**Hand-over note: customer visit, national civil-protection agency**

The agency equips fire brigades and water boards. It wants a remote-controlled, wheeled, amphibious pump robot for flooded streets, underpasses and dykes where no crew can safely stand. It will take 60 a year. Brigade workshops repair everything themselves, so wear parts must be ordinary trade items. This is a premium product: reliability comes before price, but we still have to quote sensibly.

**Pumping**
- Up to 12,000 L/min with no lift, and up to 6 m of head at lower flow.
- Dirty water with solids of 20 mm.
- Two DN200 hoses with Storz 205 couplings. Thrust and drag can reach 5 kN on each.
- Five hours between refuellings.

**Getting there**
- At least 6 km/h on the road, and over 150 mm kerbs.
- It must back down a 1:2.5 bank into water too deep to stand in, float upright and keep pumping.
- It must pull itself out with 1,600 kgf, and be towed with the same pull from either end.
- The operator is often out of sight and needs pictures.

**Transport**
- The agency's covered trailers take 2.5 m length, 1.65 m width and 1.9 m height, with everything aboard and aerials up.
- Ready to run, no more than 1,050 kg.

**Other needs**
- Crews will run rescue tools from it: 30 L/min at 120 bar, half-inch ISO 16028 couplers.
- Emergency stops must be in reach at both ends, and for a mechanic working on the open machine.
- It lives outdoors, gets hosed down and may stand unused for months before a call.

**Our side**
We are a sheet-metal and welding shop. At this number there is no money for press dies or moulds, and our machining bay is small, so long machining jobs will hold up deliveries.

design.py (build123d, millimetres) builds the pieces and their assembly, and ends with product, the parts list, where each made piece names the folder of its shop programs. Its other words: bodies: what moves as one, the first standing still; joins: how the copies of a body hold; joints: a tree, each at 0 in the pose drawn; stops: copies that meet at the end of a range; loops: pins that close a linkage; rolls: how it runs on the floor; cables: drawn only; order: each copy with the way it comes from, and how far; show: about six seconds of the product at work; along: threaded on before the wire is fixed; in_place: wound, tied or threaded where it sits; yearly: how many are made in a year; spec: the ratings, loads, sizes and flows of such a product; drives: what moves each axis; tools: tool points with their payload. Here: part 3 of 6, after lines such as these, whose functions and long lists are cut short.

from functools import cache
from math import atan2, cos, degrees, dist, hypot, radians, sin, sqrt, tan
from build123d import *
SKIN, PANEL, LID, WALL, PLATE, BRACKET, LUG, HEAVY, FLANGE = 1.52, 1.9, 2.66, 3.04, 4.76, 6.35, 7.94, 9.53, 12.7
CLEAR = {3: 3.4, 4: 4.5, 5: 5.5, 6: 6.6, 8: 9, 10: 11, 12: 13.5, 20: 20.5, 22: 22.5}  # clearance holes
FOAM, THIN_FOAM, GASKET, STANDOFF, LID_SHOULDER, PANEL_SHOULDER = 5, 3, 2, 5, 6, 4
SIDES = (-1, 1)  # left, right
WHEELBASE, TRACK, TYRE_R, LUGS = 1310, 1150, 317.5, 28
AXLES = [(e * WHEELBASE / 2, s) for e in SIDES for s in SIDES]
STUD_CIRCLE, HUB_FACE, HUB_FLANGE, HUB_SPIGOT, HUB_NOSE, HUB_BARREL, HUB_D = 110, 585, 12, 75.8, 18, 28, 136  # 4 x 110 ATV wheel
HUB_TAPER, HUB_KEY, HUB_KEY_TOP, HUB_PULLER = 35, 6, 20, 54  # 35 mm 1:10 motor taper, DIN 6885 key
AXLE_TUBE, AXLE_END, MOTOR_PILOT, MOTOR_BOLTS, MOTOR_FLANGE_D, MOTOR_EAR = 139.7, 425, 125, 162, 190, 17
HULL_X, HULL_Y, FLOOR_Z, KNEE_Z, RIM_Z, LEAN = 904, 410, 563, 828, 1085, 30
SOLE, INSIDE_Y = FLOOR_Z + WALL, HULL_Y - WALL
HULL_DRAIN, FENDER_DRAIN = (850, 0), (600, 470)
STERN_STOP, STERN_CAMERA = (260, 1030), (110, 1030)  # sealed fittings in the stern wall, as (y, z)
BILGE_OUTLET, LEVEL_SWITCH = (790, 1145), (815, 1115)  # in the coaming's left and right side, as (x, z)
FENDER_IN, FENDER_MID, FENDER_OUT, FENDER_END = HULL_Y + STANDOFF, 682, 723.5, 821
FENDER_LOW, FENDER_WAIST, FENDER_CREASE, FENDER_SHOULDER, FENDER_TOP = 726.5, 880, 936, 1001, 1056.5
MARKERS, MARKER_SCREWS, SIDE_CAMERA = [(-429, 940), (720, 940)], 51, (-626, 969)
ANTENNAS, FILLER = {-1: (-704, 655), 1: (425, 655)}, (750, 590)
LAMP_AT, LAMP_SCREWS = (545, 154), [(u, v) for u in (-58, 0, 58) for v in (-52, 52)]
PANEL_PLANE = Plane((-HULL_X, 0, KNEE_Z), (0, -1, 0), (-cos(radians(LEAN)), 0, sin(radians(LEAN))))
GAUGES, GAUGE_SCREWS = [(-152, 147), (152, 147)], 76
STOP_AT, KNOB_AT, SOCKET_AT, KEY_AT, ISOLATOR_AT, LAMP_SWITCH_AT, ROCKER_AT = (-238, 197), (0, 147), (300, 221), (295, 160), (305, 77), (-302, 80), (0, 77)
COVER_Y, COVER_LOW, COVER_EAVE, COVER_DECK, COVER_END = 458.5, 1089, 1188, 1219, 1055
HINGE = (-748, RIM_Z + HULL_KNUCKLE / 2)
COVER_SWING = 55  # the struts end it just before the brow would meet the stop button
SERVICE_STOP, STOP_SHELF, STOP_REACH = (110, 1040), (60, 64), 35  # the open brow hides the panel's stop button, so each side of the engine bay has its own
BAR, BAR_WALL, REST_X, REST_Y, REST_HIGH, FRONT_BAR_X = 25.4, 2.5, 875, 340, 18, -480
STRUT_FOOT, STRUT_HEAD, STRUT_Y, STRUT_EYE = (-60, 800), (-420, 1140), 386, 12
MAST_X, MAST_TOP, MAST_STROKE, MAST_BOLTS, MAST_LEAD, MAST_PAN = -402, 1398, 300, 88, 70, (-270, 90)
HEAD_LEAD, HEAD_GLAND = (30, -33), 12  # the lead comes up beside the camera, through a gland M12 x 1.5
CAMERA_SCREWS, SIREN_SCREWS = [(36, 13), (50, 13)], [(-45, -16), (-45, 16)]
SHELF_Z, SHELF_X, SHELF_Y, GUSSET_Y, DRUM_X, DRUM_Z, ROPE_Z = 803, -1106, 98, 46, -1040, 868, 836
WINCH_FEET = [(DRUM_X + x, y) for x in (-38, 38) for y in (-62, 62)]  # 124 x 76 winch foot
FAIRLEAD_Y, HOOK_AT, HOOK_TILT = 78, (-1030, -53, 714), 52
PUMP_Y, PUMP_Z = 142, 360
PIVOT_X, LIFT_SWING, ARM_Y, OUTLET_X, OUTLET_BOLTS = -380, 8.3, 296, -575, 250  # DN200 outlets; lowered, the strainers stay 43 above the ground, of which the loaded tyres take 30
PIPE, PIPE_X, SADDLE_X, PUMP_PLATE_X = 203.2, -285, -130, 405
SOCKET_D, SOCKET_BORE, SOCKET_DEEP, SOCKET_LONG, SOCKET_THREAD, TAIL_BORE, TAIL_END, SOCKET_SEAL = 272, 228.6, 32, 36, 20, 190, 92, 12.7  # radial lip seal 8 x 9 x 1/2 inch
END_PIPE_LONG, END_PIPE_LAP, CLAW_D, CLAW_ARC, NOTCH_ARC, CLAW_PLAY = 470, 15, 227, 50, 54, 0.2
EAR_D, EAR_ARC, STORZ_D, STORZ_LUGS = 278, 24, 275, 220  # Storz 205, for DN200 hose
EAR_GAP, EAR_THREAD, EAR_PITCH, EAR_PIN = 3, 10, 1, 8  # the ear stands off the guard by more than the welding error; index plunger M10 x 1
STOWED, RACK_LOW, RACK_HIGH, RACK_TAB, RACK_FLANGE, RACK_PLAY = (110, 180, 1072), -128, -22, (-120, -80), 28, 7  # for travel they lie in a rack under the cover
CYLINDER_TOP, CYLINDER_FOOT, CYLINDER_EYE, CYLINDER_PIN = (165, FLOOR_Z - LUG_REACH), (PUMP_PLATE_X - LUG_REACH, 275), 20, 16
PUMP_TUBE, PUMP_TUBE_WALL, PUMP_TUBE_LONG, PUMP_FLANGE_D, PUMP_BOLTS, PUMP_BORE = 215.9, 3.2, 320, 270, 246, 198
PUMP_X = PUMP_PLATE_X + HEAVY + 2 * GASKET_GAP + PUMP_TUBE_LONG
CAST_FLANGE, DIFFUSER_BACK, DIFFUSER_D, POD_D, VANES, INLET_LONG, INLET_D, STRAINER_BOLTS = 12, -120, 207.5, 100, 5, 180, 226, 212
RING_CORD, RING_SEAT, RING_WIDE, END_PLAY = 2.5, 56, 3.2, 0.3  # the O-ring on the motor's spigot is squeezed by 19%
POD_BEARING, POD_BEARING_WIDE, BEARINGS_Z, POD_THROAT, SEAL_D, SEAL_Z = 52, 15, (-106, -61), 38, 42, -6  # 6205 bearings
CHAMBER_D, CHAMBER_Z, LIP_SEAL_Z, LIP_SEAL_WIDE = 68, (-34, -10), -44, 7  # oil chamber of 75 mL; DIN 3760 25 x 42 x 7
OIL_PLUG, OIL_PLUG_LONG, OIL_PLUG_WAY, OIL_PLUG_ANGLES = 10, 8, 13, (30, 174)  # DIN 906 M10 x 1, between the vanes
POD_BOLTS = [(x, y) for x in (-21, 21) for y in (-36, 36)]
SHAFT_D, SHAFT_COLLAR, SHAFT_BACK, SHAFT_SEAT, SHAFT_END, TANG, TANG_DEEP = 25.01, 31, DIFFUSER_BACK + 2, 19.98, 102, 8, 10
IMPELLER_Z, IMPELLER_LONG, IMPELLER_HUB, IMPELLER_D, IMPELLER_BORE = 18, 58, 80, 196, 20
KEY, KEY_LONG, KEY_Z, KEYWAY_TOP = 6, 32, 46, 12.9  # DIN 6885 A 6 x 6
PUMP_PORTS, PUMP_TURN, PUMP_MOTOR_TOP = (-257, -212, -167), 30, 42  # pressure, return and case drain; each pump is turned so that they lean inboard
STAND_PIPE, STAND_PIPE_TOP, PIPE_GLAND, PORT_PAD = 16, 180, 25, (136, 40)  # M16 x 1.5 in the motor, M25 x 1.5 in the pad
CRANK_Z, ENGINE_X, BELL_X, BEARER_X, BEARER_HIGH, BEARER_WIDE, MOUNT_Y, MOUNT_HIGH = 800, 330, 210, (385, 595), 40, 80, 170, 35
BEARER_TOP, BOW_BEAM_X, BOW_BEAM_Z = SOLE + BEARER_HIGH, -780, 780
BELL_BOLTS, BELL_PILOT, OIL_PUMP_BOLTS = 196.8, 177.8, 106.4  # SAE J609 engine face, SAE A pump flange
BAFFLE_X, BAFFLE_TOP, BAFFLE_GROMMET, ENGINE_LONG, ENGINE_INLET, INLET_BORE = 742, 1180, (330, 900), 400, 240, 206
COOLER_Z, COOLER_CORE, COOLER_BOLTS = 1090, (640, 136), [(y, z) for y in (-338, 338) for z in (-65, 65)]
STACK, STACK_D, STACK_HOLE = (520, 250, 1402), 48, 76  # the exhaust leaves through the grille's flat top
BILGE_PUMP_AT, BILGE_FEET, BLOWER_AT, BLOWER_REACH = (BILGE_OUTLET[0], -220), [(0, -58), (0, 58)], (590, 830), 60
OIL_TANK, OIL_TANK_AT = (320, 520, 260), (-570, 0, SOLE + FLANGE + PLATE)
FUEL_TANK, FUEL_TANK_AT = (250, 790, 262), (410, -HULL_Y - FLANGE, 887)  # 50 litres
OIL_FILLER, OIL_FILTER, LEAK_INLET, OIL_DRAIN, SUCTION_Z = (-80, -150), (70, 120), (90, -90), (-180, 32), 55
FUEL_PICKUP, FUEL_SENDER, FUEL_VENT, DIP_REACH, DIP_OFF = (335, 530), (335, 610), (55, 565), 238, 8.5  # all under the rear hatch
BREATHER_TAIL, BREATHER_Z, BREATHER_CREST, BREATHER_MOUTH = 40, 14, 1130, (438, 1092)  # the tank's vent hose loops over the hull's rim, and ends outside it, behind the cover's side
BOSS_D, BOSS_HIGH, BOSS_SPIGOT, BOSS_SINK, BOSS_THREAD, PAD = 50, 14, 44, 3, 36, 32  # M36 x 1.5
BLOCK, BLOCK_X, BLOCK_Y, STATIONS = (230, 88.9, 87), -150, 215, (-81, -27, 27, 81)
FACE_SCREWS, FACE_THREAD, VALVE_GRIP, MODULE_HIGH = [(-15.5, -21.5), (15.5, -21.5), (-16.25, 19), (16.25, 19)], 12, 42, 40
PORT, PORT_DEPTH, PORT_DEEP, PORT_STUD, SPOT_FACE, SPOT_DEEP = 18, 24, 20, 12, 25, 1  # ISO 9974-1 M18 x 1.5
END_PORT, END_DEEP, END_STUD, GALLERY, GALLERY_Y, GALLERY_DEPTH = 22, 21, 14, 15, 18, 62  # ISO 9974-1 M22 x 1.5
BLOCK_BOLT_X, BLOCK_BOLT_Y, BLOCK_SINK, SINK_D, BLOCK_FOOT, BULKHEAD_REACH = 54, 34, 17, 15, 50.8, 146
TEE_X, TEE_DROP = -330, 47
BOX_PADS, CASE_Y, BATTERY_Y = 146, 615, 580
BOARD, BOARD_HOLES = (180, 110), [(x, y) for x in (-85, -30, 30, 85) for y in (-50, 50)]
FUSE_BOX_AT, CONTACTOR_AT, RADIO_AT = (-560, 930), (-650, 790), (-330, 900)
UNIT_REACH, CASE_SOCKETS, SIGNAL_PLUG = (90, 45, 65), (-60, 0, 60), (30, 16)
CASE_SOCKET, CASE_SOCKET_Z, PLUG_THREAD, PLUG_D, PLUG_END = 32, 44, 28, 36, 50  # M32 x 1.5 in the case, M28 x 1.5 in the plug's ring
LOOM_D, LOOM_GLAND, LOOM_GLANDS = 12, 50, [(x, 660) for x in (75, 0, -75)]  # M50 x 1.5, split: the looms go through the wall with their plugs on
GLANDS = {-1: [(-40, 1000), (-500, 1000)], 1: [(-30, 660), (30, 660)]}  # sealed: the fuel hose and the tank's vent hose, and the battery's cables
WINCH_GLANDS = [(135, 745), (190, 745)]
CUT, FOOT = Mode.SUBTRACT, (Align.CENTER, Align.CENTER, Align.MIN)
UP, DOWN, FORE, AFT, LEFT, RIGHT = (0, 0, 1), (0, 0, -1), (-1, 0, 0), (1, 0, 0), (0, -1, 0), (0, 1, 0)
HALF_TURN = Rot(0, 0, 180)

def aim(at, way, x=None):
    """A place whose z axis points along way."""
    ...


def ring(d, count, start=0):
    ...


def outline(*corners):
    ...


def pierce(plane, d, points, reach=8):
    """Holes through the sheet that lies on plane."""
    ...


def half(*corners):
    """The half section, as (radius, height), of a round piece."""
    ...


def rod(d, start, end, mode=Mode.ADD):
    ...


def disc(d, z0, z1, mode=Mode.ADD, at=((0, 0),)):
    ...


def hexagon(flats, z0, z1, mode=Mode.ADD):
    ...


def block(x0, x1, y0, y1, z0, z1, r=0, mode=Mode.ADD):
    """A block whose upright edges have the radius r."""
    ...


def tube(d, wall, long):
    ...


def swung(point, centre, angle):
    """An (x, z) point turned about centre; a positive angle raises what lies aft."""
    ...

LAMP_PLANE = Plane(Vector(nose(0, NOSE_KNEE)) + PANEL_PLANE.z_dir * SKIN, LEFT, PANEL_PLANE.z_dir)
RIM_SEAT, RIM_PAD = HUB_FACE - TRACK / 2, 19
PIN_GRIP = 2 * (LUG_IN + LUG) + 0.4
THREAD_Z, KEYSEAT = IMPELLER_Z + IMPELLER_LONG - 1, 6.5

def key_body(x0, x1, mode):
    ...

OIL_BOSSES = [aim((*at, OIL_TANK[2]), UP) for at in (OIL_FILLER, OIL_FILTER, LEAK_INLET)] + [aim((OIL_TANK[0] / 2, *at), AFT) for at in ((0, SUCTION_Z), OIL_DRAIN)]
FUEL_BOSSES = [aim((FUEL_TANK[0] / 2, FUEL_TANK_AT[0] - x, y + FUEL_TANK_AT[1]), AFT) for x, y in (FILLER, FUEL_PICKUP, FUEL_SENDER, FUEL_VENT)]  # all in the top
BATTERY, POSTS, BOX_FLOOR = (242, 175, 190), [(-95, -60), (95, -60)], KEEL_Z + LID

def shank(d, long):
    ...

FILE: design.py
def grommet(bore, hole, t):
    with BuildPart() as rubber:
        a, b, c = bore / 2, hole / 2, hole / 2 + 1.5
        revolve(half((a, -2), (b - 0.5, -2), (b + 0.8, 0), (b, 0), (b, t), (c, t), (c, t + 2), (a, t + 2)), Axis.Z)
    return rubber.part


def make_grommet():
    return grommet(18, 25, WALL)


def make_baffle_grommet():
    return grommet(18, 25, PANEL)


def make_deck_grommet():
    return grommet(8, 16, BRACKET + SKIN)


def make_filler_grommet():
    return grommet(40, 44, SKIN)


def make_pipe_gland():
    with BuildPart() as gland:
        revolve(half((0, -9), (PIPE_GLAND / 2, -9), (PIPE_GLAND / 2, 0), (13, 0), (13, 19), (11, 23), (0, 23)), Axis.Z)
        hexagon(29, 0, 5)
        hexagon(29, 9, 18)
        disc(STAND_PIPE, -9, 23, CUT)
    return gland.part


STAND_PIPE_HIGH, ELBOW_REACH, ELBOW_TURN = STAND_PIPE_TOP - PUMP_MOTOR_TOP, 28, 35


def make_stand_pipe():
    """z = 0 lies on the pump's motor; the hose is screwed to its elbow, outside the water."""
    with BuildPart() as pipe:
        disc(STAND_PIPE, -12, STAND_PIPE_HIGH)
        hexagon(22, STAND_PIPE_HIGH - 26, STAND_PIPE_HIGH - 15)
        disc(22, STAND_PIPE_HIGH - 12, STAND_PIPE_HIGH + 12)
        rod(20, (0, 0, STAND_PIPE_HIGH), (ELBOW_REACH, 0, STAND_PIPE_HIGH))
    return pipe.part


def make_cable_gland():
    with BuildPart() as gland:
        revolve(half((5, -15), (10, -15), (10, 0), (11, 0), (11, 19), (8, 23), (5, 23)), Axis.Z)
        hexagon(24, 0, 5)
        hexagon(24, 9, 17)
        disc(10, 0, 17, CUT)
    return gland.part


# ---- Bought drives and hydraulics, drawn by their outsides

MOTOR_Y, MOTOR_BACK = AXLE_END + FLANGE, -176
MOTOR_PORT, DRAIN_PORT, RELEASE_PORT = (21, 54, -162), (47, 34, -162), (-47, 34, -162)  # the two work ports, case drain and brake release; all stand 28 clear of the axle tube


def make_wheel_motor():
    """z = 0 lies on the hull's flange. Its disc brake is in the nose."""
    with BuildPart() as motor:
        block(-74, 74, -74, 74, 0, MOTOR_EAR, 24)
        revolve(half((0, MOTOR_BACK), (55, MOTOR_BACK), (59, MOTOR_BACK + 4), (59, -10), (MOTOR_PILOT / 2 - 0.05, -10), (MOTOR_PILOT / 2 - 0.05, 0), (60, 0), (60, 60), (46, 72), (46, 102), (17.55, 102), (17.55, 60), (0, 60)), Axis.Z)
        disc(CLEAR[12], 0, MOTOR_EAR, CUT, ring(MOTOR_BOLTS, 4, 45))
        for d, (x, y, z), seat in [(18, (e * MOTOR_PORT[0], *MOTOR_PORT[1:]), 40) for e in SIDES] + [(10, DRAIN_PORT, 20), (10, RELEASE_PORT, 20)]:
            block(x - d / 2 - 3, x + d / 2 + 3, seat, 60, z - d / 2, z + d / 2, mode=CUT)
            rod(d, (x, 0, z), (x, y, z))
    return motor.part


def make_motor_shaft():
    """z = 0 is the hub's face."""
    back = -HUB_FLANGE - HUB_BARREL
    with BuildPart() as shaft:
        revolve(half((0, back - 47), (HUB_TAPER / 2, back - 47), (HUB_TAPER / 2, back), (HUB_TAPER / 2 - 2.5, back + 50), (10, back + 50), (10, 57), (8.5, 59), (0, 59)), Axis.Z)
        block(0, HUB_KEY_TOP - 0.5, 0.02 - HUB_KEY / 2, HUB_KEY / 2 - 0.02, back + 8, back + 38)
    return shaft.part


def make_pump_motor():
    with BuildPart() as motor:
        disc(96, DIFFUSER_BACK - 12, DIFFUSER_BACK)
        disc(POD_BEARING - 0.05, DIFFUSER_BACK, BEARINGS_Z[0] - END_PLAY)
        disc(42, DIFFUSER_BACK, BEARINGS_Z[0], CUT)
        block(-PUMP_MOTOR_TOP, PUMP_MOTOR_TOP, -30, 30, PUMP_PORTS[0] - 18, DIFFUSER_BACK - 12, 20)
        disc(18.1, DIFFUSER_BACK - 37, DIFFUSER_BACK, CUT)
        disc(CLEAR[6], DIFFUSER_BACK - 12, DIFFUSER_BACK, CUT, POD_BOLTS)
        for z in PUMP_PORTS:
            rod(STAND_PIPE, (PUMP_MOTOR_TOP - 16, 0, z), (PUMP_MOTOR_TOP, 0, z), CUT)
    return motor.part


def make_pump_motor_shaft():
    with BuildPart() as shaft:
        disc(18, DIFFUSER_BACK - 37, SHAFT_BACK)
        block(-8, 8, 0.03 - TANG / 2, TANG / 2 - 0.03, SHAFT_BACK, SHAFT_BACK + 9)
    return shaft.part


def make_bearing_inner():
    return tube(33.6, 4.3, POD_BEARING_WIDE)


def make_bearing_outer():
    return tube(POD_BEARING, 9.15, POD_BEARING_WIDE)


def make_seal_seat():
    """Its rubber cup is 0.6 larger than the bore; the oil reaches the faces between it and the shaft."""
    return tube(SEAL_D + 0.6, 6.8, 8)


def make_seal_face():
    """Its rubber bellows is 0.6 smaller than the shaft."""
    return tube(39, 7.3, IMPELLER_Z - SEAL_Z - 8)


def make_impeller_key():
    with BuildPart() as key:
        key_body(KEYSEAT, KEYSEAT + KEY, Mode.ADD)
    return key.part


def lip_seal(d, bore, wide):
    """Its rubber rim is 0.3 larger than the bore, and its lip 0.6 smaller than what runs in it."""
    a, b = d / 2 - 0.3, bore / 2 + 0.15
    with BuildPart() as seal:
        revolve(half((b, 0), (b, wide), (b - 2, wide), (b - 2, 2), (a + 3, 2), (a + 3, wide - 1), (a + 1, wide - 1), (a, wide - 2), (a + 1.5, 0)), Axis.Z)
    return seal.part


def make_lip_seal():
    return lip_seal(SHAFT_D, SEAL_D, LIP_SEAL_WIDE)


def make_outlet_seal():
    return lip_seal(PIPE, SOCKET_BORE, SOCKET_SEAL)


def make_chamber_plug():
    with BuildPart() as plug:
        revolve(half(*shank(OIL_PLUG, OIL_PLUG_LONG), (0, 0)), Axis.Z)
        hexagon(5, -4, 0, CUT)
    return plug.part


def make_hose_coupling():
    """Storz 205 with a weld neck; z = 0 is the end of the pipe in it."""
    a, b, c = PIPE / 2 + 0.15, PIPE / 2 + 5, STORZ_D / 2
    with BuildPart() as coupling:
        revolve(half((a, -END_PIPE_LAP), (b, -END_PIPE_LAP), (b, 20), (c, 20), (c, 60), (c - 8, 60), (c - 8, 32), (b, 32), (b, 60), (TAIL_BORE / 2, 60), (TAIL_BORE / 2, 0), (a, 0)), Axis.Z)
        with PolarLocations(STORZ_LUGS / 2 + 6, 3):
            with Locations((0, 0, 32)):
                Box(12, 40, 46, align=FOOT)
    return coupling.part


def make_pipe_plunger():
    tip, r = -HEAVY - EAR_PIN, EAR_THREAD / 2
    with BuildPart() as plunger:
        revolve(half((0, tip), (2, tip), (2.5, tip + 1), (2.5, -HEAVY), (r, -HEAVY), (r, 12), (2.5, 12), (2.5, 18), (8, 22), (8, 28), (0, 30)), Axis.Z)
        hexagon(12, 0, 8)
    return plunger.part


DUCT_WALL, DUCT_BULGE, DUCT_CUFF, DUCT_LAP = 5, 125, 150, 14


def duct_half(inner):
    """One cuff of the flexible duct and its half of the bulge, whose middle is the origin."""
    r, outer = PIPE / 2 - 0.04, inner + DUCT_WALL
    with BuildPart() as duct:
        with BuildSketch(Plane.XZ):
            with BuildLine():
                a, b = (r, sqrt(inner ** 2 - r ** 2)), (r + DUCT_WALL, sqrt(outer ** 2 - (r + DUCT_WALL) ** 2))
                rim = [(v * cos(radians(DUCT_LAP)), -v * sin(radians(DUCT_LAP))) for v in (inner, outer)]
                Polyline(a, (r, DUCT_CUFF), (r + DUCT_WALL, DUCT_CUFF), b)
                ThreePointArc(b, (outer, 0), rim[1])
                Line(*rim)
                ThreePointArc(rim[0], (inner, 0), a)
            make_face()
        revolve(axis=Axis.Z)
    return duct.part


def make_fixed_duct():
    return duct_half(DUCT_BULGE + 0.1)


def make_swinging_duct():
    return duct_half(DUCT_BULGE - DUCT_WALL)


def make_duct_clamp():
    """Drawn tight: it squeezes the duct's wall by a fifth."""
    with BuildPart() as clamp:
        add(tube(PIPE + 1.6 * DUCT_WALL + 3, 1.5, 24))
        block(PIPE / 2 + DUCT_WALL, PIPE / 2 + 20, -22, 22, 2, 22)
    return clamp.part

def ram_barrel(d, bore, rod_d, eye, pin, wide, start, stroke):
    """The tube of a cylinder or gas strut along z, its eye at the origin; the piston's room begins at start."""
    end = start + 16 + stroke
    with BuildPart() as barrel:
        rod(eye, (0, -wide / 2, 0), (0, wide / 2, 0))
        block(-eye / 3, eye / 3, 1 - wide / 2, wide / 2 - 1, 0, start - 8)
        disc(d, start - 10, end + 30)
        disc(bore, start, end, CUT)
        disc(rod_d + 0.1, end, end + 30, CUT)
        rod(pin + 0.05, (0, -wide, 0), (0, wide, 0), CUT)
    return barrel.part


def ram_rod(bore, rod_d, eye, pin, wide, start, long):
    with BuildPart() as ram:
        disc(bore - 0.1, start, start + 16)
        disc(rod_d, start, long - eye / 3)
        rod(eye, (0, -wide / 2, long), (0, wide / 2, long))
        rod(pin + 0.05, (0, -wide, long), (0, wide, long), CUT)
    return ram.part


CYLINDER_LONG, STRUT_LONG = dist(CYLINDER_TOP, CYLINDER_FOOT), dist(STRUT_FOOT, STRUT_HEAD)
CYLINDER_STROKE = dist(CYLINDER_TOP, swung(CYLINDER_FOOT, (PIVOT_X, PUMP_Z), -LIFT_SWING)) - CYLINDER_LONG
STRUT_STROKE = dist(STRUT_FOOT, swung(STRUT_HEAD, HINGE, COVER_SWING)) - STRUT_LONG
CYLINDER_PORTS = [(42, 0, 80), (42, 0, 200)]


def make_cylinder_barrel():
    with BuildPart() as barrel:
        add(ram_barrel(50, 40, 19, 36, CYLINDER_PIN, CYLINDER_EYE, 70, CYLINDER_STROKE))
        for x, y, z in CYLINDER_PORTS:
            rod(18, (22, y, z), (x, y, z))
        x, _, z = CYLINDER_PORTS[1]
        block(20, x - 4, -15, 15, z - 45, z + 14, 3)  # the counterbalance valve, and its pilot tube from the other port
        rod(6, (32, 0, CYLINDER_PORTS[0][2]), (32, 0, z))
    return barrel.part


def make_cylinder_rod():
    return ram_rod(40, 19, 36, CYLINDER_PIN, CYLINDER_EYE, 70, CYLINDER_LONG)


def make_strut_tube():
    return ram_barrel(22, 18, 10, 20, 10, STRUT_EYE - 0.6, 34, STRUT_STROKE)


def make_strut_rod():
    return ram_rod(18, 10, 20, 10, STRUT_EYE - 0.6, 34, STRUT_LONG)


def make_strut_sleeve():
    """Comes with the left strut. It hangs round the tube from a cap on the rod, which lets it tilt. With the strut fully out it is 2 clear of the tube, drops onto its end, and holds the cover open without gas."""
    foot, top = 82, STRUT_LONG - 26
    with BuildPart() as sleeve:
        revolve(half((12.5, foot), (14, foot), (14, top), (5, top), (5, top - 3), (12.5, top - 3)), Axis.Z)
    return sleeve.part


ENGINE_FOOT = BEARER_TOP + MOUNT_HIGH - CRANK_Z
ENGINE_FEET = [(x - ENGINE_X, s * MOUNT_Y) for x in BEARER_X for s in SIDES]
HEAD_FACE, HEADER = 85, 163
HEADER_BOLTS = [(s * HEADER + e * 30, HEADER) for s in SIDES for e in SIDES]
STAY_BOLTS, STAY_THICK = [(s * 92, 99) for s in SIDES], 6
CRANK_D, DRIVE_D = 28.6, 15.9


def make_engine():
    """Air-cooled V-twin, about the middle of its drive face."""
    with BuildPart() as engine:
        block(0, 305, -120, 120, ENGINE_FOOT + 14, 115, 12)
        block(25, 295, -195, 195, ENGINE_FOOT, ENGINE_FOOT + 14, 15)
        for s in SIDES:
            with Locations(Pos(HEAD_FACE + 65, 0, 0) * Rot(s * 45, 0, 0)):
                with Locations(*[(0, 0, z) for z in range(130, 185, 12)]):
                    Box(136, 136, 4)
                Box(104, 104, 190, align=FOOT)
                with Locations((0, 0, 190)):
                    Box(130, 130, 80, align=FOOT)
                    Box(106, 100, 115, align=FOOT)
        rod(370, (305, 0, 0), (385, 0, 0))
        rod(ENGINE_INLET, (385, 0, 0), (ENGINE_LONG, 0, 0))
        block(110, 190, -40, 40, 115, 405, 20)
        block(185, 240, -28, 28, 255, 315, 6)  # the governor's throttle actuator
        rod(140, (150, -185, 465), (150, 180, 465))
        rod(148, (150, -200, 465), (150, -150, 465))
        rod(132, (150, -200, 465), (150, -197, 465), CUT)
        rod(84, (150, -208, 465), (150, -196, 465))
        rod(68, (150, -208, 465), (150, -205, 465), CUT)
        rod(76, (135, 155, -50), (305, 155, -50))
        rod(76, (150, -120, -60), (150, -200, -60))
        rod(CRANK_D + 0.1, (0, 0, 0), (60, 0, 0), CUT)
        rod(BELL_PILOT, (0, 0, 0), (4, 0, 0), CUT)
        disc(CLEAR[10], ENGINE_FOOT, ENGINE_FOOT + 14, CUT, ENGINE_FEET)
        for y, z in ring(BELL_BOLTS, 4, 45):
            rod(10, (0, y, z), (24, y, z), CUT)
        for y, z in HEADER_BOLTS:
            rod(8, (HEAD_FACE, y, z), (HEAD_FACE + 18, y, z), CUT)
        for y, z in STAY_BOLTS:
            rod(8, (0, y, z), (18, y, z), CUT)
    return engine.part


def keyed_shaft(d, z0, z1, key, k0, k1):
    with BuildPart() as shaft:
        disc(d, z0, z1)
        block(0, d / 2 + key / 2, -key / 2, key / 2, k0, k1)
    return shaft.part


def make_crankshaft():  # z runs forward from the engine's face, as for the coupling, bell housing and oil pump
    return keyed_shaft(CRANK_D, -60, 55, 6.3, 20, 52)


def make_oil_pump_shaft():
    return keyed_shaft(DRIVE_D, 78, 160, 4, 80, 104)


def jaw_hub(d, key, z0, z1, jaws, turn):
    with BuildPart() as hub:
        disc(66, z0, z1)
        jaw = revolve(half((16, jaws[0]), (33, jaws[0]), (33, jaws[1]), (16, jaws[1])), Axis.Z, 40, mode=Mode.PRIVATE)
        with PolarLocations(0, 3, turn):
            add(jaw)
        disc(d + 0.02, z0, z1, CUT)
        block(0, d / 2 + key / 2 + 0.2, -key / 2 - 0.02, key / 2 + 0.02, z0, z1, mode=CUT)
        rod(8, (0, 0, (z0 + z1) / 2), (-33, 0, (z0 + z1) / 2), CUT)
    return hub.part


def make_engine_hub():
    return jaw_hub(CRANK_D, 6.3, 22, 56, (56, 74), 0)


def make_pump_hub():
    return jaw_hub(DRIVE_D, 4, 76, 106, (58, 76), 60)


def make_spider():
    with BuildPart() as spider:
        disc(32, 57, 75)
        leg = revolve(half((14, 56), (33, 56), (33, 76), (14, 76)), Axis.Z, 20, mode=Mode.PRIVATE)
        with PolarLocations(0, 6, 40):
            add(leg)
    return spider.part


BELL_LONG = ENGINE_X - BELL_X
OIL_PUMP_HOLES = ring(OIL_PUMP_BOLTS, 2, 90)
OIL_INLET, OIL_OUTLETS = (OIL_TANK_AT[2] + SUCTION_Z - CRANK_Z, 0, 300), {-1: (24, -70, 180), 1: (24, 70, 280)}


def make_bell_housing():
    with BuildPart() as bell:
        revolve(half((72, -3), (BELL_PILOT / 2 - 0.5, -3), (BELL_PILOT / 2 - 0.03, -2.5), (BELL_PILOT / 2 - 0.03, 0), (112, 0), (112, 12), (80, 12), (70, BELL_LONG), (41.3, BELL_LONG), (41.3, BELL_LONG - 16), (63, BELL_LONG - 16)), Axis.Z)
        disc(CLEAR[10], 0, 12, CUT, ring(BELL_BOLTS, 4, 45))
        disc(10, BELL_LONG - 16, BELL_LONG, CUT, OIL_PUMP_HOLES)
    return bell.part


def make_oil_pump():
    with BuildPart() as pump:
        block(-48, 48, -66, 66, BELL_LONG, BELL_LONG + 12, 40)
        disc(82.55, BELL_LONG - 6, BELL_LONG)
        block(-46, 46, -40, 40, BELL_LONG + 12, 330, 16)
        for z in (140, 235):
            block(-51, 51, -43, 43, z + 10, z + 80, 20)
        disc(DRIVE_D + 0.1, BELL_LONG - 6, 160, CUT)
        disc(CLEAR[10], BELL_LONG, BELL_LONG + 12, CUT, OIL_PUMP_HOLES)
        rod(42, (0, 0, 230), (OIL_INLET[0] - 21, 0, 230))
        rod(38, (OIL_INLET[0], 0, 230), OIL_INLET)
        for port in OIL_OUTLETS.values():
            rod(24, (port[0], 0, port[2]), port)
    return pump.part


def make_engine_mount():
    with BuildPart() as mount:
        revolve(half(*shank(10, 16), (25, 0), (25, 3), (21, MOUNT_HIGH / 2), (25, MOUNT_HIGH - 3), (25, MOUNT_HIGH), (5, MOUNT_HIGH), (5, MOUNT_HIGH + 28), (0, MOUNT_HIGH + 28)), Axis.Z)
    return mount.part


def make_muffler():
    """About the engine's origin. Two stays carry it on the crankcase, and its stack rises 317 above the hull's rim."""
    x, z, top = -100, 185, Vector(STACK) - Vector(ENGINE_X, 0, CRANK_Z)
    with BuildPart() as muffler:
        rod(126, (x, -220, z), (x, 220, z))
        rod(138, (x, -135, z), (x, 135, z))
        for s in SIDES:
            rod(34, (x, s * HEADER, HEADER), (HEAD_FACE, s * HEADER, HEADER))
            block(HEAD_FACE - 8, HEAD_FACE, s * HEADER - 41, s * HEADER + 41, HEADER - 21, HEADER + 21)
        for b, c in STAY_BOLTS:
            block(-STAY_THICK, 0, b - 13, b + 13, c - 11, 146)
            block(x + 30, 0, b - 13, b + 13, 146 - STAY_THICK, 146)
            rod(CLEAR[8], (-STAY_THICK, b, c), (0, b, c), CUT)
        with BuildLine() as way:
            FilletPolyline((x, 188, z), (x, 188, 335), (top.X, top.Y, 475), top - Vector(0, 0, 2), radius=65)
        with BuildSketch(Plane((x, 188, z))):
            Circle(STACK_D / 2)
        sweep(path=way.wire())
        disc(STACK_D + 6, top.Z - 2, top.Z, at=[(top.X, top.Y)])
        for b, c in HEADER_BOLTS:
            rod(CLEAR[8], (HEAD_FACE - 8, b, c), (HEAD_FACE, b, c), CUT)
    return muffler.part


COOLER_PORTS = [(305, z, 95) for z in (52, 0, -52)]  # an inlet for each valve block, and the outlet


def make_oil_cooler():
    """z = 0 lies on the baffle."""
    a, b = COOLER_CORE[0] / 2, COOLER_CORE[1] / 2
    with BuildPart() as cooler:
        block(-a - 32, a + 32, -b - 16, b + 16, 0, 70, 6)
        block(-a, a, -b, b, 0, 6, mode=CUT)
        fans = [(x, 0) for x in (-220, -20, 180)]
        disc(164, 70, 112, at=fans)
        disc(154, 108, 112, CUT, fans)
        disc(64, 70, 120, at=fans)
        disc(8, 0, 18, CUT, COOLER_BOLTS)
        disc(28, 70, 95, at=[p[:2] for p in COOLER_PORTS])
    return cooler.part


BILGE_PUMP_HIGH = 125


def make_bilge_pump():
    """z = 0 lies on its two pads."""
    with BuildPart() as pump:
        block(-15, 15, -72, 72, 0, 4, 6)
        block(-32, 32, -38, 38, 1 - FLANGE, 40, 14)
        disc(58, 40, 95)
        disc(20, 95, BILGE_PUMP_HIGH)
        disc(CLEAR[8], 0, 4, CUT, BILGE_FEET)
    return pump.part


def make_bilge_outlet():
    with BuildPart() as outlet:
        revolve(half((8, -36), (10, -36), (10, -14), (11, -14), (11, 0), (19, 0), (17, 4), (8, 4)), Axis.Z)
    return outlet.part


BLOWER_OFF, BLOWER_NIPPLE = 48, (55, -130)


def make_bilge_blower():
    """z = 0 lies on the left wall, and y is up. It draws from the bilge and the fuel tank's fender, and blows out over the rim."""
    low, high = BEARER_TOP + 20 - BLOWER_AT[1], RIM_Z + 45 - BLOWER_AT[1]
    with BuildPart() as blower:
        block(-BLOWER_REACH - 8, BLOWER_REACH + 8, -12, 12, 0, 3, 4)
        block(-20, 20, -12, 12, 0, BLOWER_OFF)
        rod(84, (0, -65, BLOWER_OFF), (0, 65, BLOWER_OFF))
        rod(64, (0, low, BLOWER_OFF), (0, high, BLOWER_OFF))
        rod(68, (0, high, BLOWER_OFF + 36), (0, high, -34))
        rod(62, (0, high, 0), (0, high, -34), CUT)
        rod(14, (0, BLOWER_NIPPLE[1], BLOWER_OFF), (*BLOWER_NIPPLE, BLOWER_OFF))
        disc(CLEAR[5], 0, 3, CUT, [(e * BLOWER_REACH, 0) for e in SIDES])
    return blower.part


def boss_plug(*above):
    """A fitting whose M36 x 1.5 thread goes into a tank boss; z = 0 is the boss's face."""
    return half((0, -14), (BOSS_THREAD / 2, -14), (BOSS_THREAD / 2, 0), *above)


def make_oil_filler():
    with BuildPart() as cap:
        revolve(boss_plug((24, 0), (24, 14), (38, 16), (38, 44), (30, 52), (0, 52)), Axis.Z)
    return cap.part


def make_return_filter():
    with BuildPart() as can:
        revolve(boss_plug((24, 0), (24, 10), (44, 12), (44, 56), (47, 58), (47, 170), (38, 182), (0, 182)), Axis.Z)
        rod(26, (0, 0, 34), (64, 0, 34))
        disc(30, 45 - OIL_TANK[2] - BOSS_HIGH, 0)  # the down-pipe ends 160 under the oil
    return can.part


def make_leak_inlet():
    with BuildPart() as inlet:
        revolve(boss_plug((22, 0), (22, 28), (8, 28), (8, 44), (0, 44)), Axis.Z)
        disc(16, 90 - OIL_TANK[2] - BOSS_HIGH, 0)
        for s in SIDES:
            rod(10, (0, s * 11, 16), (40, s * 11, 16))
    return inlet.part


def make_suction_strainer():
    with BuildPart() as strainer:
        revolve(boss_plug((19, 0), (19, 50), (0, 50)), Axis.Z)
        disc(33, -150, -14)
        hexagon(46, 0, 12)
    return strainer.part


def make_fuel_pickup():
    """Draws through the tank's top; its valve is shut unless the ignition is on, so that no split hose can siphon.
    Its tube leans aft by 45 degrees, to where the fuel lies when the robot stands backed down a bank: it leaves 2.4 L at 15 degrees and 4 L on a slope of 1:2.
    The thread is on a swivel nut, so that the tube keeps its aim."""
    with BuildPart() as pickup:
        revolve(boss_plug((21, 0), (21, 27), (0, 27)), Axis.Z)
        rod(10, (DIP_OFF + 4, 0, -10), (DIP_OFF - DIP_REACH, 0, -BOSS_HIGH - DIP_REACH))
        rod(24, (0, 0, 14), (0, -58, 14))
        rod(9, (0, 0, 14), (40, 0, 14))
    return pickup.part


def make_fuel_sender():
    with BuildPart() as sender:
        revolve(boss_plug((22, 0), (22, 4), (14, 4), (14, 22), (0, 22)), Axis.Z)
        hexagon(32, 4, 12)
        disc(24, 12 - FUEL_TANK[0] - BOSS_HIGH, 0)
    return sender.part


def make_fuel_vent():
    """Stands at the tank's forward end, where the air gathers when the robot is backed down a bank; bow down, or overturned, its float shuts it."""
    with BuildPart() as valve:
        revolve(boss_plug((22, 0), (22, 4), (17, 4), (17, 26), (0, 26)), Axis.Z)
        rod(9, (0, 0, BREATHER_Z), (BREATHER_TAIL, 0, BREATHER_Z))
    return valve.part


def make_level_switch():
    with BuildPart() as switch:
        revolve(panel_unit(24, (16, 0), (16, 5), (8, 6), (8, 14), (0, 22)), Axis.Z)
    return switch.part


def make_fuel_filler():
    with BuildPart() as cap:
        revolve(boss_plug((20, 0), (20, 36), (26, 36), (26, 45), (24, 46), (24, 48), (27, 49), (27, 69), (25, 71), (0, 71)), Axis.Z)
    return cap.part


def make_drain_plug():
    with BuildPart() as plug:
        revolve(boss_plug((22, 0), (22, 4), (0, 4)), Axis.Z)
        hexagon(27, 4, 14)
    return plug.part


COIL_Y, PLUG_TOP, BRAKE_PORT = 62, 74, (-41, 0, MODULE_HIGH / 2)


def valve_body(high):
    """z = 0 is its ISO 4401-03 face, which four O-rings seal."""
    block(-23, 23, -35, 33, 0, high, 3)
    disc(CLEAR[5], 0, high, CUT, FACE_SCREWS)


def solenoid_valve(*sides):
    with BuildPart() as valve:
        valve_body(VALVE_GRIP)
        block(-10, 10, -35, 33, VALVE_GRIP, 49)
        for s in sides:
            rod(20, (0, s * 30, 24), (0, s * 104, 24))
            rod(44, (0, s * 36, 24), (0, s * 90, 24))
            block(-14, 14, s * COIL_Y - 14, s * COIL_Y + 14, 40, PLUG_TOP, 3)
    return valve.part


def make_spool_valve():
    return solenoid_valve(-1, 1)


def make_pump_valve():
    return solenoid_valve(1)


def make_relief_valve():
    return solenoid_valve(1)


def sandwich(d, reach):
    valve_body(MODULE_HIGH)
    for s in SIDES:
        rod(d, (0, s * 30, MODULE_HIGH / 2), (0, s * reach, MODULE_HIGH / 2))


def make_brake_module():
    with BuildPart() as module:
        sandwich(24, 82)
        rod(12, (-20, *BRAKE_PORT[1:]), BRAKE_PORT)
    return module.part


def make_lift_module():
    with BuildPart() as module:
        sandwich(19, 70)
    return module.part


ADAPTER_LONG = 24


def adapter(d, stud_long, flats, bore):
    with BuildPart() as fitting:
        disc(d, -stud_long, ADAPTER_LONG)
        disc(flats, 0, 2.5)
        hexagon(flats, 2.5, 10)
        disc(bore, -stud_long, ADAPTER_LONG, CUT)
    return fitting.part


def make_port_adapter():
    return adapter(PORT, PORT_STUD, 24, 11)


def make_end_adapter():
    return adapter(END_PORT, END_STUD, 27, 14)


def make_port_plug():
    with BuildPart() as plug:
        disc(END_PORT, -END_STUD, 0)
        disc(27, 0, 5)
        hexagon(10, -3, 5, CUT)
    return plug.part


def make_bulkhead_tee():
    """z = 0 lies under the floor."""
    with BuildPart() as tee:
        disc(22, -TEE_DROP - 9, 16)
        disc(16, 16, 28)
        hexagon(27, -8, 0)
        rod(12, (-28, 0, -TEE_DROP), (28, 0, -TEE_DROP))
    return tee.part


def make_bulkhead_cross():
    with BuildPart() as cross:
        add(make_bulkhead_tee())
        rod(12, (0, 0, -28), (0, 28, -28))
    return cross.part


def make_bulkhead_elbow():
    """z = 0 lies under the floor."""
    with BuildPart() as elbow:
        disc(22, -40, 16)
        disc(16, 16, 28)
        hexagon(27, -8, 0)
        rod(19, (0, 0, -28), (32, 0, -28))
    return elbow.part


def make_tool_coupler():  # ISO 16028, half inch
    with BuildPart() as coupler:
        revolve(half((0, 28), (8, 28), (8, 16), (11, 16), (11, 0), (15, 0), (15, -8), (13, -9), (16, -10), (16, -30), (13, -33), (0, -33)), Axis.Z)
    return coupler.part


# ---- Winch and mast

def make_winch():
    """About its drum's axis, which runs along y."""
    foot = SHELF_Z - DRUM_Z
    with BuildPart() as winch:
        for s in SIDES:
            with BuildSketch(Plane.XZ.offset(s * 56)):
                with Locations((0, (foot + 56) / 2)):
                    RectangleRounded(112, 56 - foot, 12)
            extrude(amount=8, both=True)
            block(-54, 54, s * 68 - 20, s * 68 + 20, foot, foot + 12, 5)
            rod(11, (s * 44, -68, 44), (s * 44, 68, 44))
            for x in (-44, 44):
                rod(17, (x, s * 64, 44), (x, s * 72, 44))
                rod(10, (x, s * 68, 44), (x, s * 72, 44), CUT)
                with BuildSketch(Plane.YZ.offset(x * 1.15)):
                    outline((s * 63, foot + 11), (s * 86, foot + 11), (s * 63, foot + 38))
                extrude(amount=2, both=True)
        with Locations(aim((0, 0, 0), LEFT)):
            add(revolve(half((0, 64), (49, 64), (49, 100), (52, 102), (52, 124), (46, 132), (34, 132), (33, 136), (30, 138), (9, 138), (8, 142), (0, 143)), Axis.Z, mode=Mode.PRIVATE).solids()[0])
        rod(80, (0, 64, 0), (0, 186, 0))
        rod(84, (0, 178, 0), (0, 196, 0))
        rod(36, (0, 196, 0), (0, 202, 0))
        rod(84, (0, 64, 0), (0, 74, 0))
        for y, _ in WINCH_GLANDS:
            rod(10, (0, y, 0), (0, y, -54))
        rod(30.1, (0, -62, 0), (0, 62, 0), CUT)
        disc(8, foot, foot + 16, CUT, [(x - DRUM_X, y) for x, y in WINCH_FEET])
    return winch.part


def make_winch_drum():
    with BuildPart() as drum:
        revolve(half((0, -61.8), (15, -61.8), (15, -47.6), (47, -47.6), (47, -42), (20, -42), (20, 42), (47, 42), (47, 47.6), (15, 47.6), (15, 61.8), (0, 61.8)), Axis.Z)
    return drum.part


def make_wound_rope():
    turns = [p for k in range(-7, 7) for p in ((39, 6 * k), (41.5, 6 * k + 2), (41.5, 6 * k + 4))]
    with BuildPart() as coil:
        revolve(half((20, -42), *turns, (39, 42), (20, 42)), Axis.Z)
    return coil.part


def make_fairlead():
    """z = 0 lies on the shelf's lip; y is up."""
    with BuildPart() as fairlead:
        block(-94, 94, -36, 32, 0, 4, 4)
        block(-44, 44, -11, 11, 0, 4, 5, CUT)
        for e in SIDES:
            block(e * 61 - 2, e * 61 + 2, -36, 32, 0, 31)
            block(e * 50 - 13, e * 50 + 13, 29, 33, 0, 55)
            block(e * 50 - 13, e * 50 + 13, -37, -33, 0, 55)
            rod(24, (e * 48, -33, 43), (e * 48, 29, 43))
            rod(15, (e * 48, -46, 43), (e * 48, 38, 43))
            rod(22, (-59, e * 19 - 2, 17), (59, e * 19 - 2, 17))
            rod(8, (-72, e * 19 - 2, 17), (72, e * 19 - 2, 17))
            for y in (-21, 17):
                with BuildSketch(Plane.YZ.offset(e * 66)):
                    with Locations((y, 17)):
                        RegularPolygon(6.5, 6, major_radius=False)
                extrude(amount=3, both=True)
        disc(CLEAR[8], 0, 4, CUT, [(e * FAIRLEAD_Y, 0) for e in SIDES])
    return fairlead.part


CLEVIS, SLEEVE_END = (-62, 13, 0), (-119, 53, 17)


def make_hook():
    """Clevis hook with the rope's end and sleeve, about the middle of its bowl."""
    sections = [(Plane((26 * cos(radians(a)), 26 * sin(radians(a)), 0), (0, 0, 1), (sin(radians(a)), -cos(radians(a)), 0)), r) for a, r in ((95, 3), (55, 5.5), (10, 8), (-35, 9.5), (-80, 10), (-125, 9))]
    sections += [(Plane((x, y, 0), (0, 0, 1), way), 7.5) for x, y, way in ((-31, -3, (-0.6, 0.8, 0)), (-46, 12, (-0.85, 0.5, 0)))]
    with BuildPart() as hook:
        add(Solid.make_loft([plane * Wire.make_circle(r) for plane, r in sections]))
        block(-72, -40, 2, 24, -11, 11, 9)
        block(-72, -52, 2, 24, -5, 5, mode=CUT)
        disc(9, -14, 14, at=[CLEVIS[:2]])
        rod(8, CLEVIS, SLEEVE_END)
        rod(14, tuple((Vector(CLEVIS) + Vector(SLEEVE_END)) / 2), SLEEVE_END)
    return hook.part


MAST_FOOT, MAST_NECK = 900, 1321


def make_mast_column():
    """z = 0 lies on the deck."""
    foot, neck, piston = (z - COVER_DECK - SKIN for z in (MAST_FOOT, MAST_NECK, MAST_FOOT + 50))
    with BuildPart() as column:
        revolve(half((0, foot), (28, foot), (28, 0), (54, 0), (54, 4), (29, 4), (29, neck - 48), (31, neck - 47), (31, neck - 2), (29, neck), (20.05, neck),
                     (20.05, piston + 20 + MAST_STROKE), (23, piston + 20 + MAST_STROKE), (23, piston), (0, piston)), Axis.Z)
        disc(CLEAR[6], 0, 5, CUT, ring(MAST_BOLTS, 4, 45))
    return column.part


def make_mast_tube():
    """z = 0 is the top of its rotor."""
    foot = MAST_FOOT + 50 - MAST_TOP + 4
    with BuildPart() as inner:
        disc(40, foot, -30)
        disc(45.9, foot, foot + 20)
        disc(20.1, -60, -30, CUT)
    return inner.part


def make_mast_rotor():
    with BuildPart() as rotor:
        revolve(half((0, 0), (20, 0), (20, -18.5), (24, -18.5), (24, -29.9), (10, -29.9), (10, -59.9), (0, -59.9)), Axis.Z)
        disc(6, -14, 0, CUT, [(-10, 0), (10, 0)])
    return rotor.part


def make_mast_camera():
    with BuildPart() as camera:
        block(20, 56, -22, 22, 0, 48, 4)
        rod(20, (56, 0, 30), (63, 0, 30))
        disc(4, 0, 8, CUT, CAMERA_SCREWS)
    return camera.part


def make_siren():
    with BuildPart() as siren:
        block(-61, -24, -26, 26, 0, 54, 6)
        disc(4, 0, 8, CUT, SIREN_SCREWS)
    return siren.part


def make_cover_rest():
    with BuildPart() as rest:
        revolve(half(*shank(6, 12), (15, 0), (13, REST_HIGH), (0, REST_HIGH)), Axis.Z)
    return rest.part


# ---- Electrics; z = 0 lies on the sheet that carries each

def panel_unit(behind, *front):
    """A unit for a 22 mm hole."""
    return half((0, -behind), (10, -behind), (10, -14), (11, -14), (11, 0), *front)


def make_stop_button():
    with BuildPart() as button:
        revolve(panel_unit(50, (19, 0), (19, 5), (16, 7), (16, 26), (20, 28), (20, 36), (15, 41), (0, 42)), Axis.Z)
    return button.part


def make_throttle_knob():
    with BuildPart() as knob:
        revolve(panel_unit(30, (16, 0), (16, 18), (14, 21), (0, 22)), Axis.Z)
    return knob.part


def make_tether_socket():
    with BuildPart() as socket:
        revolve(panel_unit(35, (21, 0), (21, 4), (18, 5), (17, 24), (14, 27), (0, 27)), Axis.Z)
    return socket.part


def make_key_switch():
    with BuildPart() as switch:
        revolve(panel_unit(45, (19, 0), (19, 8), (15, 16), (0, 16)), Axis.Z)
        block(-2.5, 2.5, -14, 14, 16, 42, 2)
    return switch.part


def make_isolator():
    with BuildPart() as isolator:
        revolve(panel_unit(55, (29, 0), (29, 4), (20, 5), (18, 30), (10, 31), (9, 42), (0, 42)), Axis.Z)
        block(-24, 24, -5, 5, 12, 34, 3)
    return isolator.part


def make_lamp_switch():
    with BuildPart() as switch:
        revolve(panel_unit(30, (13, 0), (13, 4), (6, 5), (6, 12), (2.5, 13), (3.5, 28), (0, 29)), Axis.Z)
    return switch.part


def make_rocker():
    with BuildPart() as rocker:
        block(-21, 21, -14, 14, 0, 3, 2)
        block(-15, 15, -9, 9, 3, 5, 1)
        block(-18, 18, -11, 11, -28, 0)
        with BuildSketch(Plane.XZ):
            outline((-18.6, -PANEL), (-17.9, -10), (17.9, -10), (18.6, -PANEL))
        extrude(amount=5, both=True)
    return rocker.part


def make_gauge():
    with BuildPart() as gauge:
        revolve(half((0, -34), (6, -34), (6, -14), (31.5, -14), (31.5, 0), (43, 0), (43, 2), (33, 2), (33, 12), (34, 13), (34, 19), (32, 21), (30, 21), (29, 18), (0, 18)), Axis.Z)
        disc(3.8, 0, 2, CUT, ring(GAUGE_SCREWS, 3, 90))
        block(-1, 1, -5, 24, 18, 18.6)
    return gauge.part


def make_side_camera():
    with BuildPart() as camera:
        revolve(panel_unit(26, (21, 0), (21, 4), (17, 11), (11, 14), (9, 11), (0, 12)), Axis.Z)
    return camera.part


def antenna(long):
    coils = [p for z in range(32, 66, 5) for p in ((7.5, z), (9.5, z + 2.5))]
    with BuildPart() as whip:
        revolve(panel_unit(22, (19, 0), (19, 5), (11, 5), (11, 30), *coils, (10, 68), (10, 98), (8, 100), (7, long - 12), (8, long - 11), (8, long), (0, long)), Axis.Z)
    return whip.part


def make_control_antenna():
    return antenna(620)


def make_video_antenna():
    return antenna(412)


def make_marker_lamp():
    with BuildPart() as lamp:
        block(-59, 59, -22, 22, 0, 3, 9)
        disc(CLEAR[4], 0, 3, CUT, [(e * MARKER_SCREWS, 0) for e in SIDES])
    return lamp.part


def make_marker_lens():
    with BuildPart() as lens:
        block(-45, 45, -19, 19, 3, 9, 17)
        disc(11, 9, 11.5, at=[(13 * (k - 2.5), y) for k in range(6) for y in (-7, 7)])
    return lens.part


def bow_lamp(high):
    with BuildPart() as lamp:
        block(-54, 54, -50, 50, 0, 2)
        for s in SIDES:
            block(-69, 69, s * 54 - 8, s * 54 + 8, 0, 2, 3)
        block(-52, 52, -40, 40, 2, high, 5)
        disc(CLEAR[4], 0, 2, CUT, LAMP_SCREWS)
    return lamp.part


def make_guarded_lamp():
    return bow_lamp(19)


def make_open_lamp():
    return bow_lamp(34)


# ---- Battery, wall units and control case

def make_battery():
    with BuildPart() as battery:
        block(-BATTERY[0] / 2, BATTERY[0] / 2, -BATTERY[1] / 2, BATTERY[1] / 2, 0, BATTERY[2], 6)
        disc(18, BATTERY[2], BATTERY[2] + 18, at=POSTS)
    return battery.part


def make_main_fuse():
    """Clamped on the plus post, about its foot."""
    with BuildPart() as holder:
        block(-16, 42, -16, 16, 2, 18, 5)
        disc(17.96, 2, 18, CUT)
        block(14, 38, -11, 11, 18, 34, 2)
        disc(8, 34, 48, at=[(26, 0)])
    return holder.part


def wall_unit(long, wide, high, reach):
    with BuildPart() as unit:
        block(-reach - 8, reach + 8, -12, 12, 0, 3, 4)
        block(-long / 2, long / 2, -wide / 2, wide / 2, 0, high, 6)
        disc(CLEAR[5], 0, 3, CUT, [(-reach, 0), (reach, 0)])
    return unit.part


def make_fuse_box():
    return wall_unit(160, 110, 50, UNIT_REACH[0])


def make_winch_contactor():
    return wall_unit(70, 75, 45, UNIT_REACH[1])


def make_radio():
    return wall_unit(110, 70, 28, UNIT_REACH[2])


CASE, CASE_SCREWS, BOARD_Z = (240, 160, 70), [(x, y) for x in (-111, 111) for y in (-71, 71)], 12


def make_control_case():
    a, b = CASE[0] / 2, CASE[1] / 2
    with BuildPart() as case:
        block(-BOX_PADS - 13, BOX_PADS + 13, -20, 20, 0, 4, 6)
        block(-a, a, -b, b, 0, CASE[2], 8)
        block(3 - a, a - 3, 3 - b, b - 3, 3, CASE[2], 5, CUT)
        disc(14, 3, CASE[2], at=CASE_SCREWS)
        disc(7, 3, BOARD_Z, at=BOARD_HOLES)
        disc(4, CASE[2] - 14, CASE[2], CUT, CASE_SCREWS)
        disc(3, 3, BOARD_Z, CUT, BOARD_HOLES)
        disc(CLEAR[8], 0, 4, CUT, [(e * BOX_PADS, 0) for e in SIDES])
        pierce(Plane.XZ.offset(b), CASE_SOCKET + 0.5, [(x, CASE_SOCKET_Z) for x in CASE_SOCKETS])
    return case.part


def make_case_socket():
    """z = 0 lies outside on the case. Each of the three has its key at another angle"""
    with BuildPart() as socket:
        revolve(half((0, -11), (CASE_SOCKET / 2, -11), (CASE_SOCKET / 2, 0), (20, 0), (20, 3), (PLUG_THREAD / 2, 3), (PLUG_THREAD / 2, 18), (11, 18), (11, 6), (0, 6)), Axis.Z)
        block(9.5, 12, -1.5, 1.5, 6, 18)
    return socket.part


def make_loom_plug():
    with BuildPart() as plug:
        revolve(half((0, 7), (10.9, 7), (10.9, 18), (PLUG_THREAD / 2, 18), (PLUG_THREAD / 2, 6), (PLUG_D / 2, 6), (PLUG_D / 2, 26), (13, 28), (13, 42), (9, PLUG_END), (0, PLUG_END)), Axis.Z)
        block(9.3, 12, -1.7, 1.7, 7, 18, mode=CUT)
    return plug.part


def lock_nut(d, flats, high):
    with BuildPart() as nut:
        hexagon(flats, 0, high)
        disc(d, 0, high, CUT)
    return nut.part


def make_socket_nut():
    return lock_nut(CASE_SOCKET, 36, 5)


def make_loom_gland_nut():
    return lock_nut(LOOM_GLAND, 60, 7)


def make_head_gland_nut():
    return lock_nut(HEAD_GLAND, 15, 3)


def make_loom_gland():
    with BuildPart() as gland:
        disc(LOOM_GLAND, -14, 0)
        hexagon(55, 0, 18)
        disc(LOOM_D, -14, 18, CUT)
    return gland.part


def make_head_gland():
    with BuildPart() as gland:
        revolve(half((0, -8), (HEAD_GLAND / 2, -8), (HEAD_GLAND / 2, 0), (6.5, 0), (6.5, 14), (5, 17), (0, 17)), Axis.Z)
        hexagon(14, 0, 3)
        hexagon(14, 6, 13)
        disc(7, -8, 17, CUT)
    return gland.part


def make_control_lid():
    with BuildPart() as lid:
        block(-CASE[0] / 2, CASE[0] / 2, -CASE[1] / 2, CASE[1] / 2, 0, 4, 8)
        disc(CLEAR[4], 0, 4, CUT, CASE_SCREWS)
    return lid.part


# ---- Where each copy stands; of a pair the left one comes first

HERE = [Location()]


def flanks(y, t):
    """For a plate drawn in (x, z), on both sides, its inner face at y."""
    return [Plane.XZ.offset(y).location, Plane.XZ.offset(-y - t).location]


def facing(x, t):
    """For a plate drawn in (y, z), on both sides, from x to x + t."""
    return [Plane((x + t, 0, 0), LEFT, FORE).location, Plane.YZ.offset(x).location]


def at_both_ends(t):
    bow = facing(WALL - HULL_X - t, t)
    return bow + [HALF_TURN * p for p in bow[::-1]]


def outward(y, points):
    """On both sides at (x, z), pointing away from the middle."""
    return [aim((x, s * y, z), (0, s, 0), (-s, 0, 0)) for x, z in points for s in SIDES]


def inward(y, points):
    return [aim((x, s * y, z), (0, -s, 0)) for x, z in points for s in SIDES]


def on(places, points, z=0, flip=False):
    return [p * Pos(x, y, z) * Rot(180 * flip, 0, 0) for x, y in points for p in places]


def lifted(places, z):
    return on(places, [(0, 0)], z)


def athwart(x, z=PUMP_Z):
    return [Plane((x, 0, z), RIGHT, AFT).location]


def between(a, b, y):
    """At a, pointing to b, with its y axis across the robot."""
    way = Vector(b[0] - a[0], 0, b[1] - a[1]).normalized()
    return aim((a[0], y, a[1]), way, (way.Z, 0, -way.X))


WHEELS = outward(TRACK / 2, [(x, TYRE_R) for x, _ in AXLES[::2]])
HUBS, MOTORS = lifted(WHEELS, RIM_SEAT), lifted(WHEELS, MOTOR_Y - TRACK / 2)
PIPE_AXES = [aim((PUMP_X, s * PUMP_Y, PUMP_Z), AFT, UP) for s in SIDES]
PUMPS = [p * Rot(0, 0, s * PUMP_TURN) for s, p in zip(SIDES, PIPE_AXES)]
PORT_PADS = [p * aim((PUMP_TUBE / 2, 0, PUMP_PORTS[1]), AFT, UP) for p in PUMPS]
STAND_PIPES = [p * aim((PUMP_MOTOR_TOP, 0, z), AFT, DOWN) * Rot(0, 0, -s * k * ELBOW_TURN) for k, z in enumerate(PUMP_PORTS) for s, p in zip(SIDES, PUMPS)]
OUTLETS = lifted(PIPE_AXES, OUTLET_X + LUG - PUMP_X)
END_PIPES = [aim((STOWED[0], s * STOWED[1], STOWED[2]), FORE, UP) for s in SIDES]
DUCTS = [aim((PIVOT_X, s * PUMP_Y, PUMP_Z), FORE, UP) for s in SIDES] + lifted(PIPE_AXES, PIVOT_X - PUMP_X)
CRANK = [aim((ENGINE_X, 0, CRANK_Z), FORE, UP)]

BLOCKS = [Pos(BLOCK_X, s * BLOCK_Y, SOLE + BLOCK_FOOT) for s in SIDES]
OIL, FUEL = Pos(OIL_TANK_AT), aim(FUEL_TANK_AT, LEFT, UP)
DRAINS = [aim((*HULL_DRAIN, FLOOR_Z), DOWN)] + [aim((FENDER_DRAIN[0], s * FENDER_DRAIN[1], FENDER_LOW - SKIN), DOWN) for s in SIDES]
BOSSES = [OIL * p for p in OIL_BOSSES] + [FUEL * p for p in FUEL_BOSSES] + DRAINS
MOUTHS = lifted(BOSSES, BOSS_HIGH)
DASH = lifted([PANEL_PLANE.location], PANEL_SHOULDER)
SWITCHES = [STOP_AT, KNOB_AT, SOCKET_AT, KEY_AT, ISOLATOR_AT, LAMP_SWITCH_AT]
LAMPS = [LAMP_PLANE.location * Pos(-s * LAMP_AT[0], LAMP_AT[1]) for s in SIDES]
MARKER_PLACES, CAMERAS = outward(FENDER_OUT + SKIN, MARKERS), outward(FENDER_OUT + SKIN, [SIDE_CAMERA])
AERIALS = [Pos(ANTENNAS[s][0], s * ANTENNAS[s][1], FENDER_TOP + SKIN) for s in SIDES]
CYLINDER, STRUTS = between(CYLINDER_TOP, CYLINDER_FOOT, 0), [between(STRUT_FOOT, STRUT_HEAD, s * STRUT_Y) for s in SIDES]
PINS = [aim((x, -PIN_GRIP / 2 + 0.2, z), LEFT) for x, z in (CYLINDER_TOP, CYLINDER_FOOT)]
LIP = [aim((SHELF_X - BRACKET, 0, ROPE_Z + 4), FORE, LEFT)]
COOLER, BLOWER = [aim((BAFFLE_X, 0, COOLER_Z), FORE, RIGHT)], inward(INSIDE_Y, [BLOWER_AT])[0] * HALF_TURN
BILGE, STERN_UNITS = [Pos(*BILGE_PUMP_AT, SOLE + FLANGE)], [aim((HULL_X, y, z), AFT) for y, z in (STERN_STOP, STERN_CAMERA)]
STERN_UNITS += outward(HULL_Y, [BILGE_OUTLET])[:1] + outward(HULL_Y, [LEVEL_SWITCH])[1:]
STOP_SHELVES = [Pos(SERVICE_STOP[0], s * (INSIDE_Y - STOP_REACH), SERVICE_STOP[1]) * turn for s, turn in zip(SIDES, (HALF_TURN, Location()))]
LOOM_ENTRIES = inward(INSIDE_Y, LOOM_GLANDS)[::2]
WALL_ENTRIES = [aim((x, s * INSIDE_Y, z), (0, -s, 0)) for s in SIDES for x, z in GLANDS[s]]
WALL_UNITS = [aim((x, INSIDE_Y, z), LEFT) for x, z in (FUSE_BOX_AT, CONTACTOR_AT, RADIO_AT)]
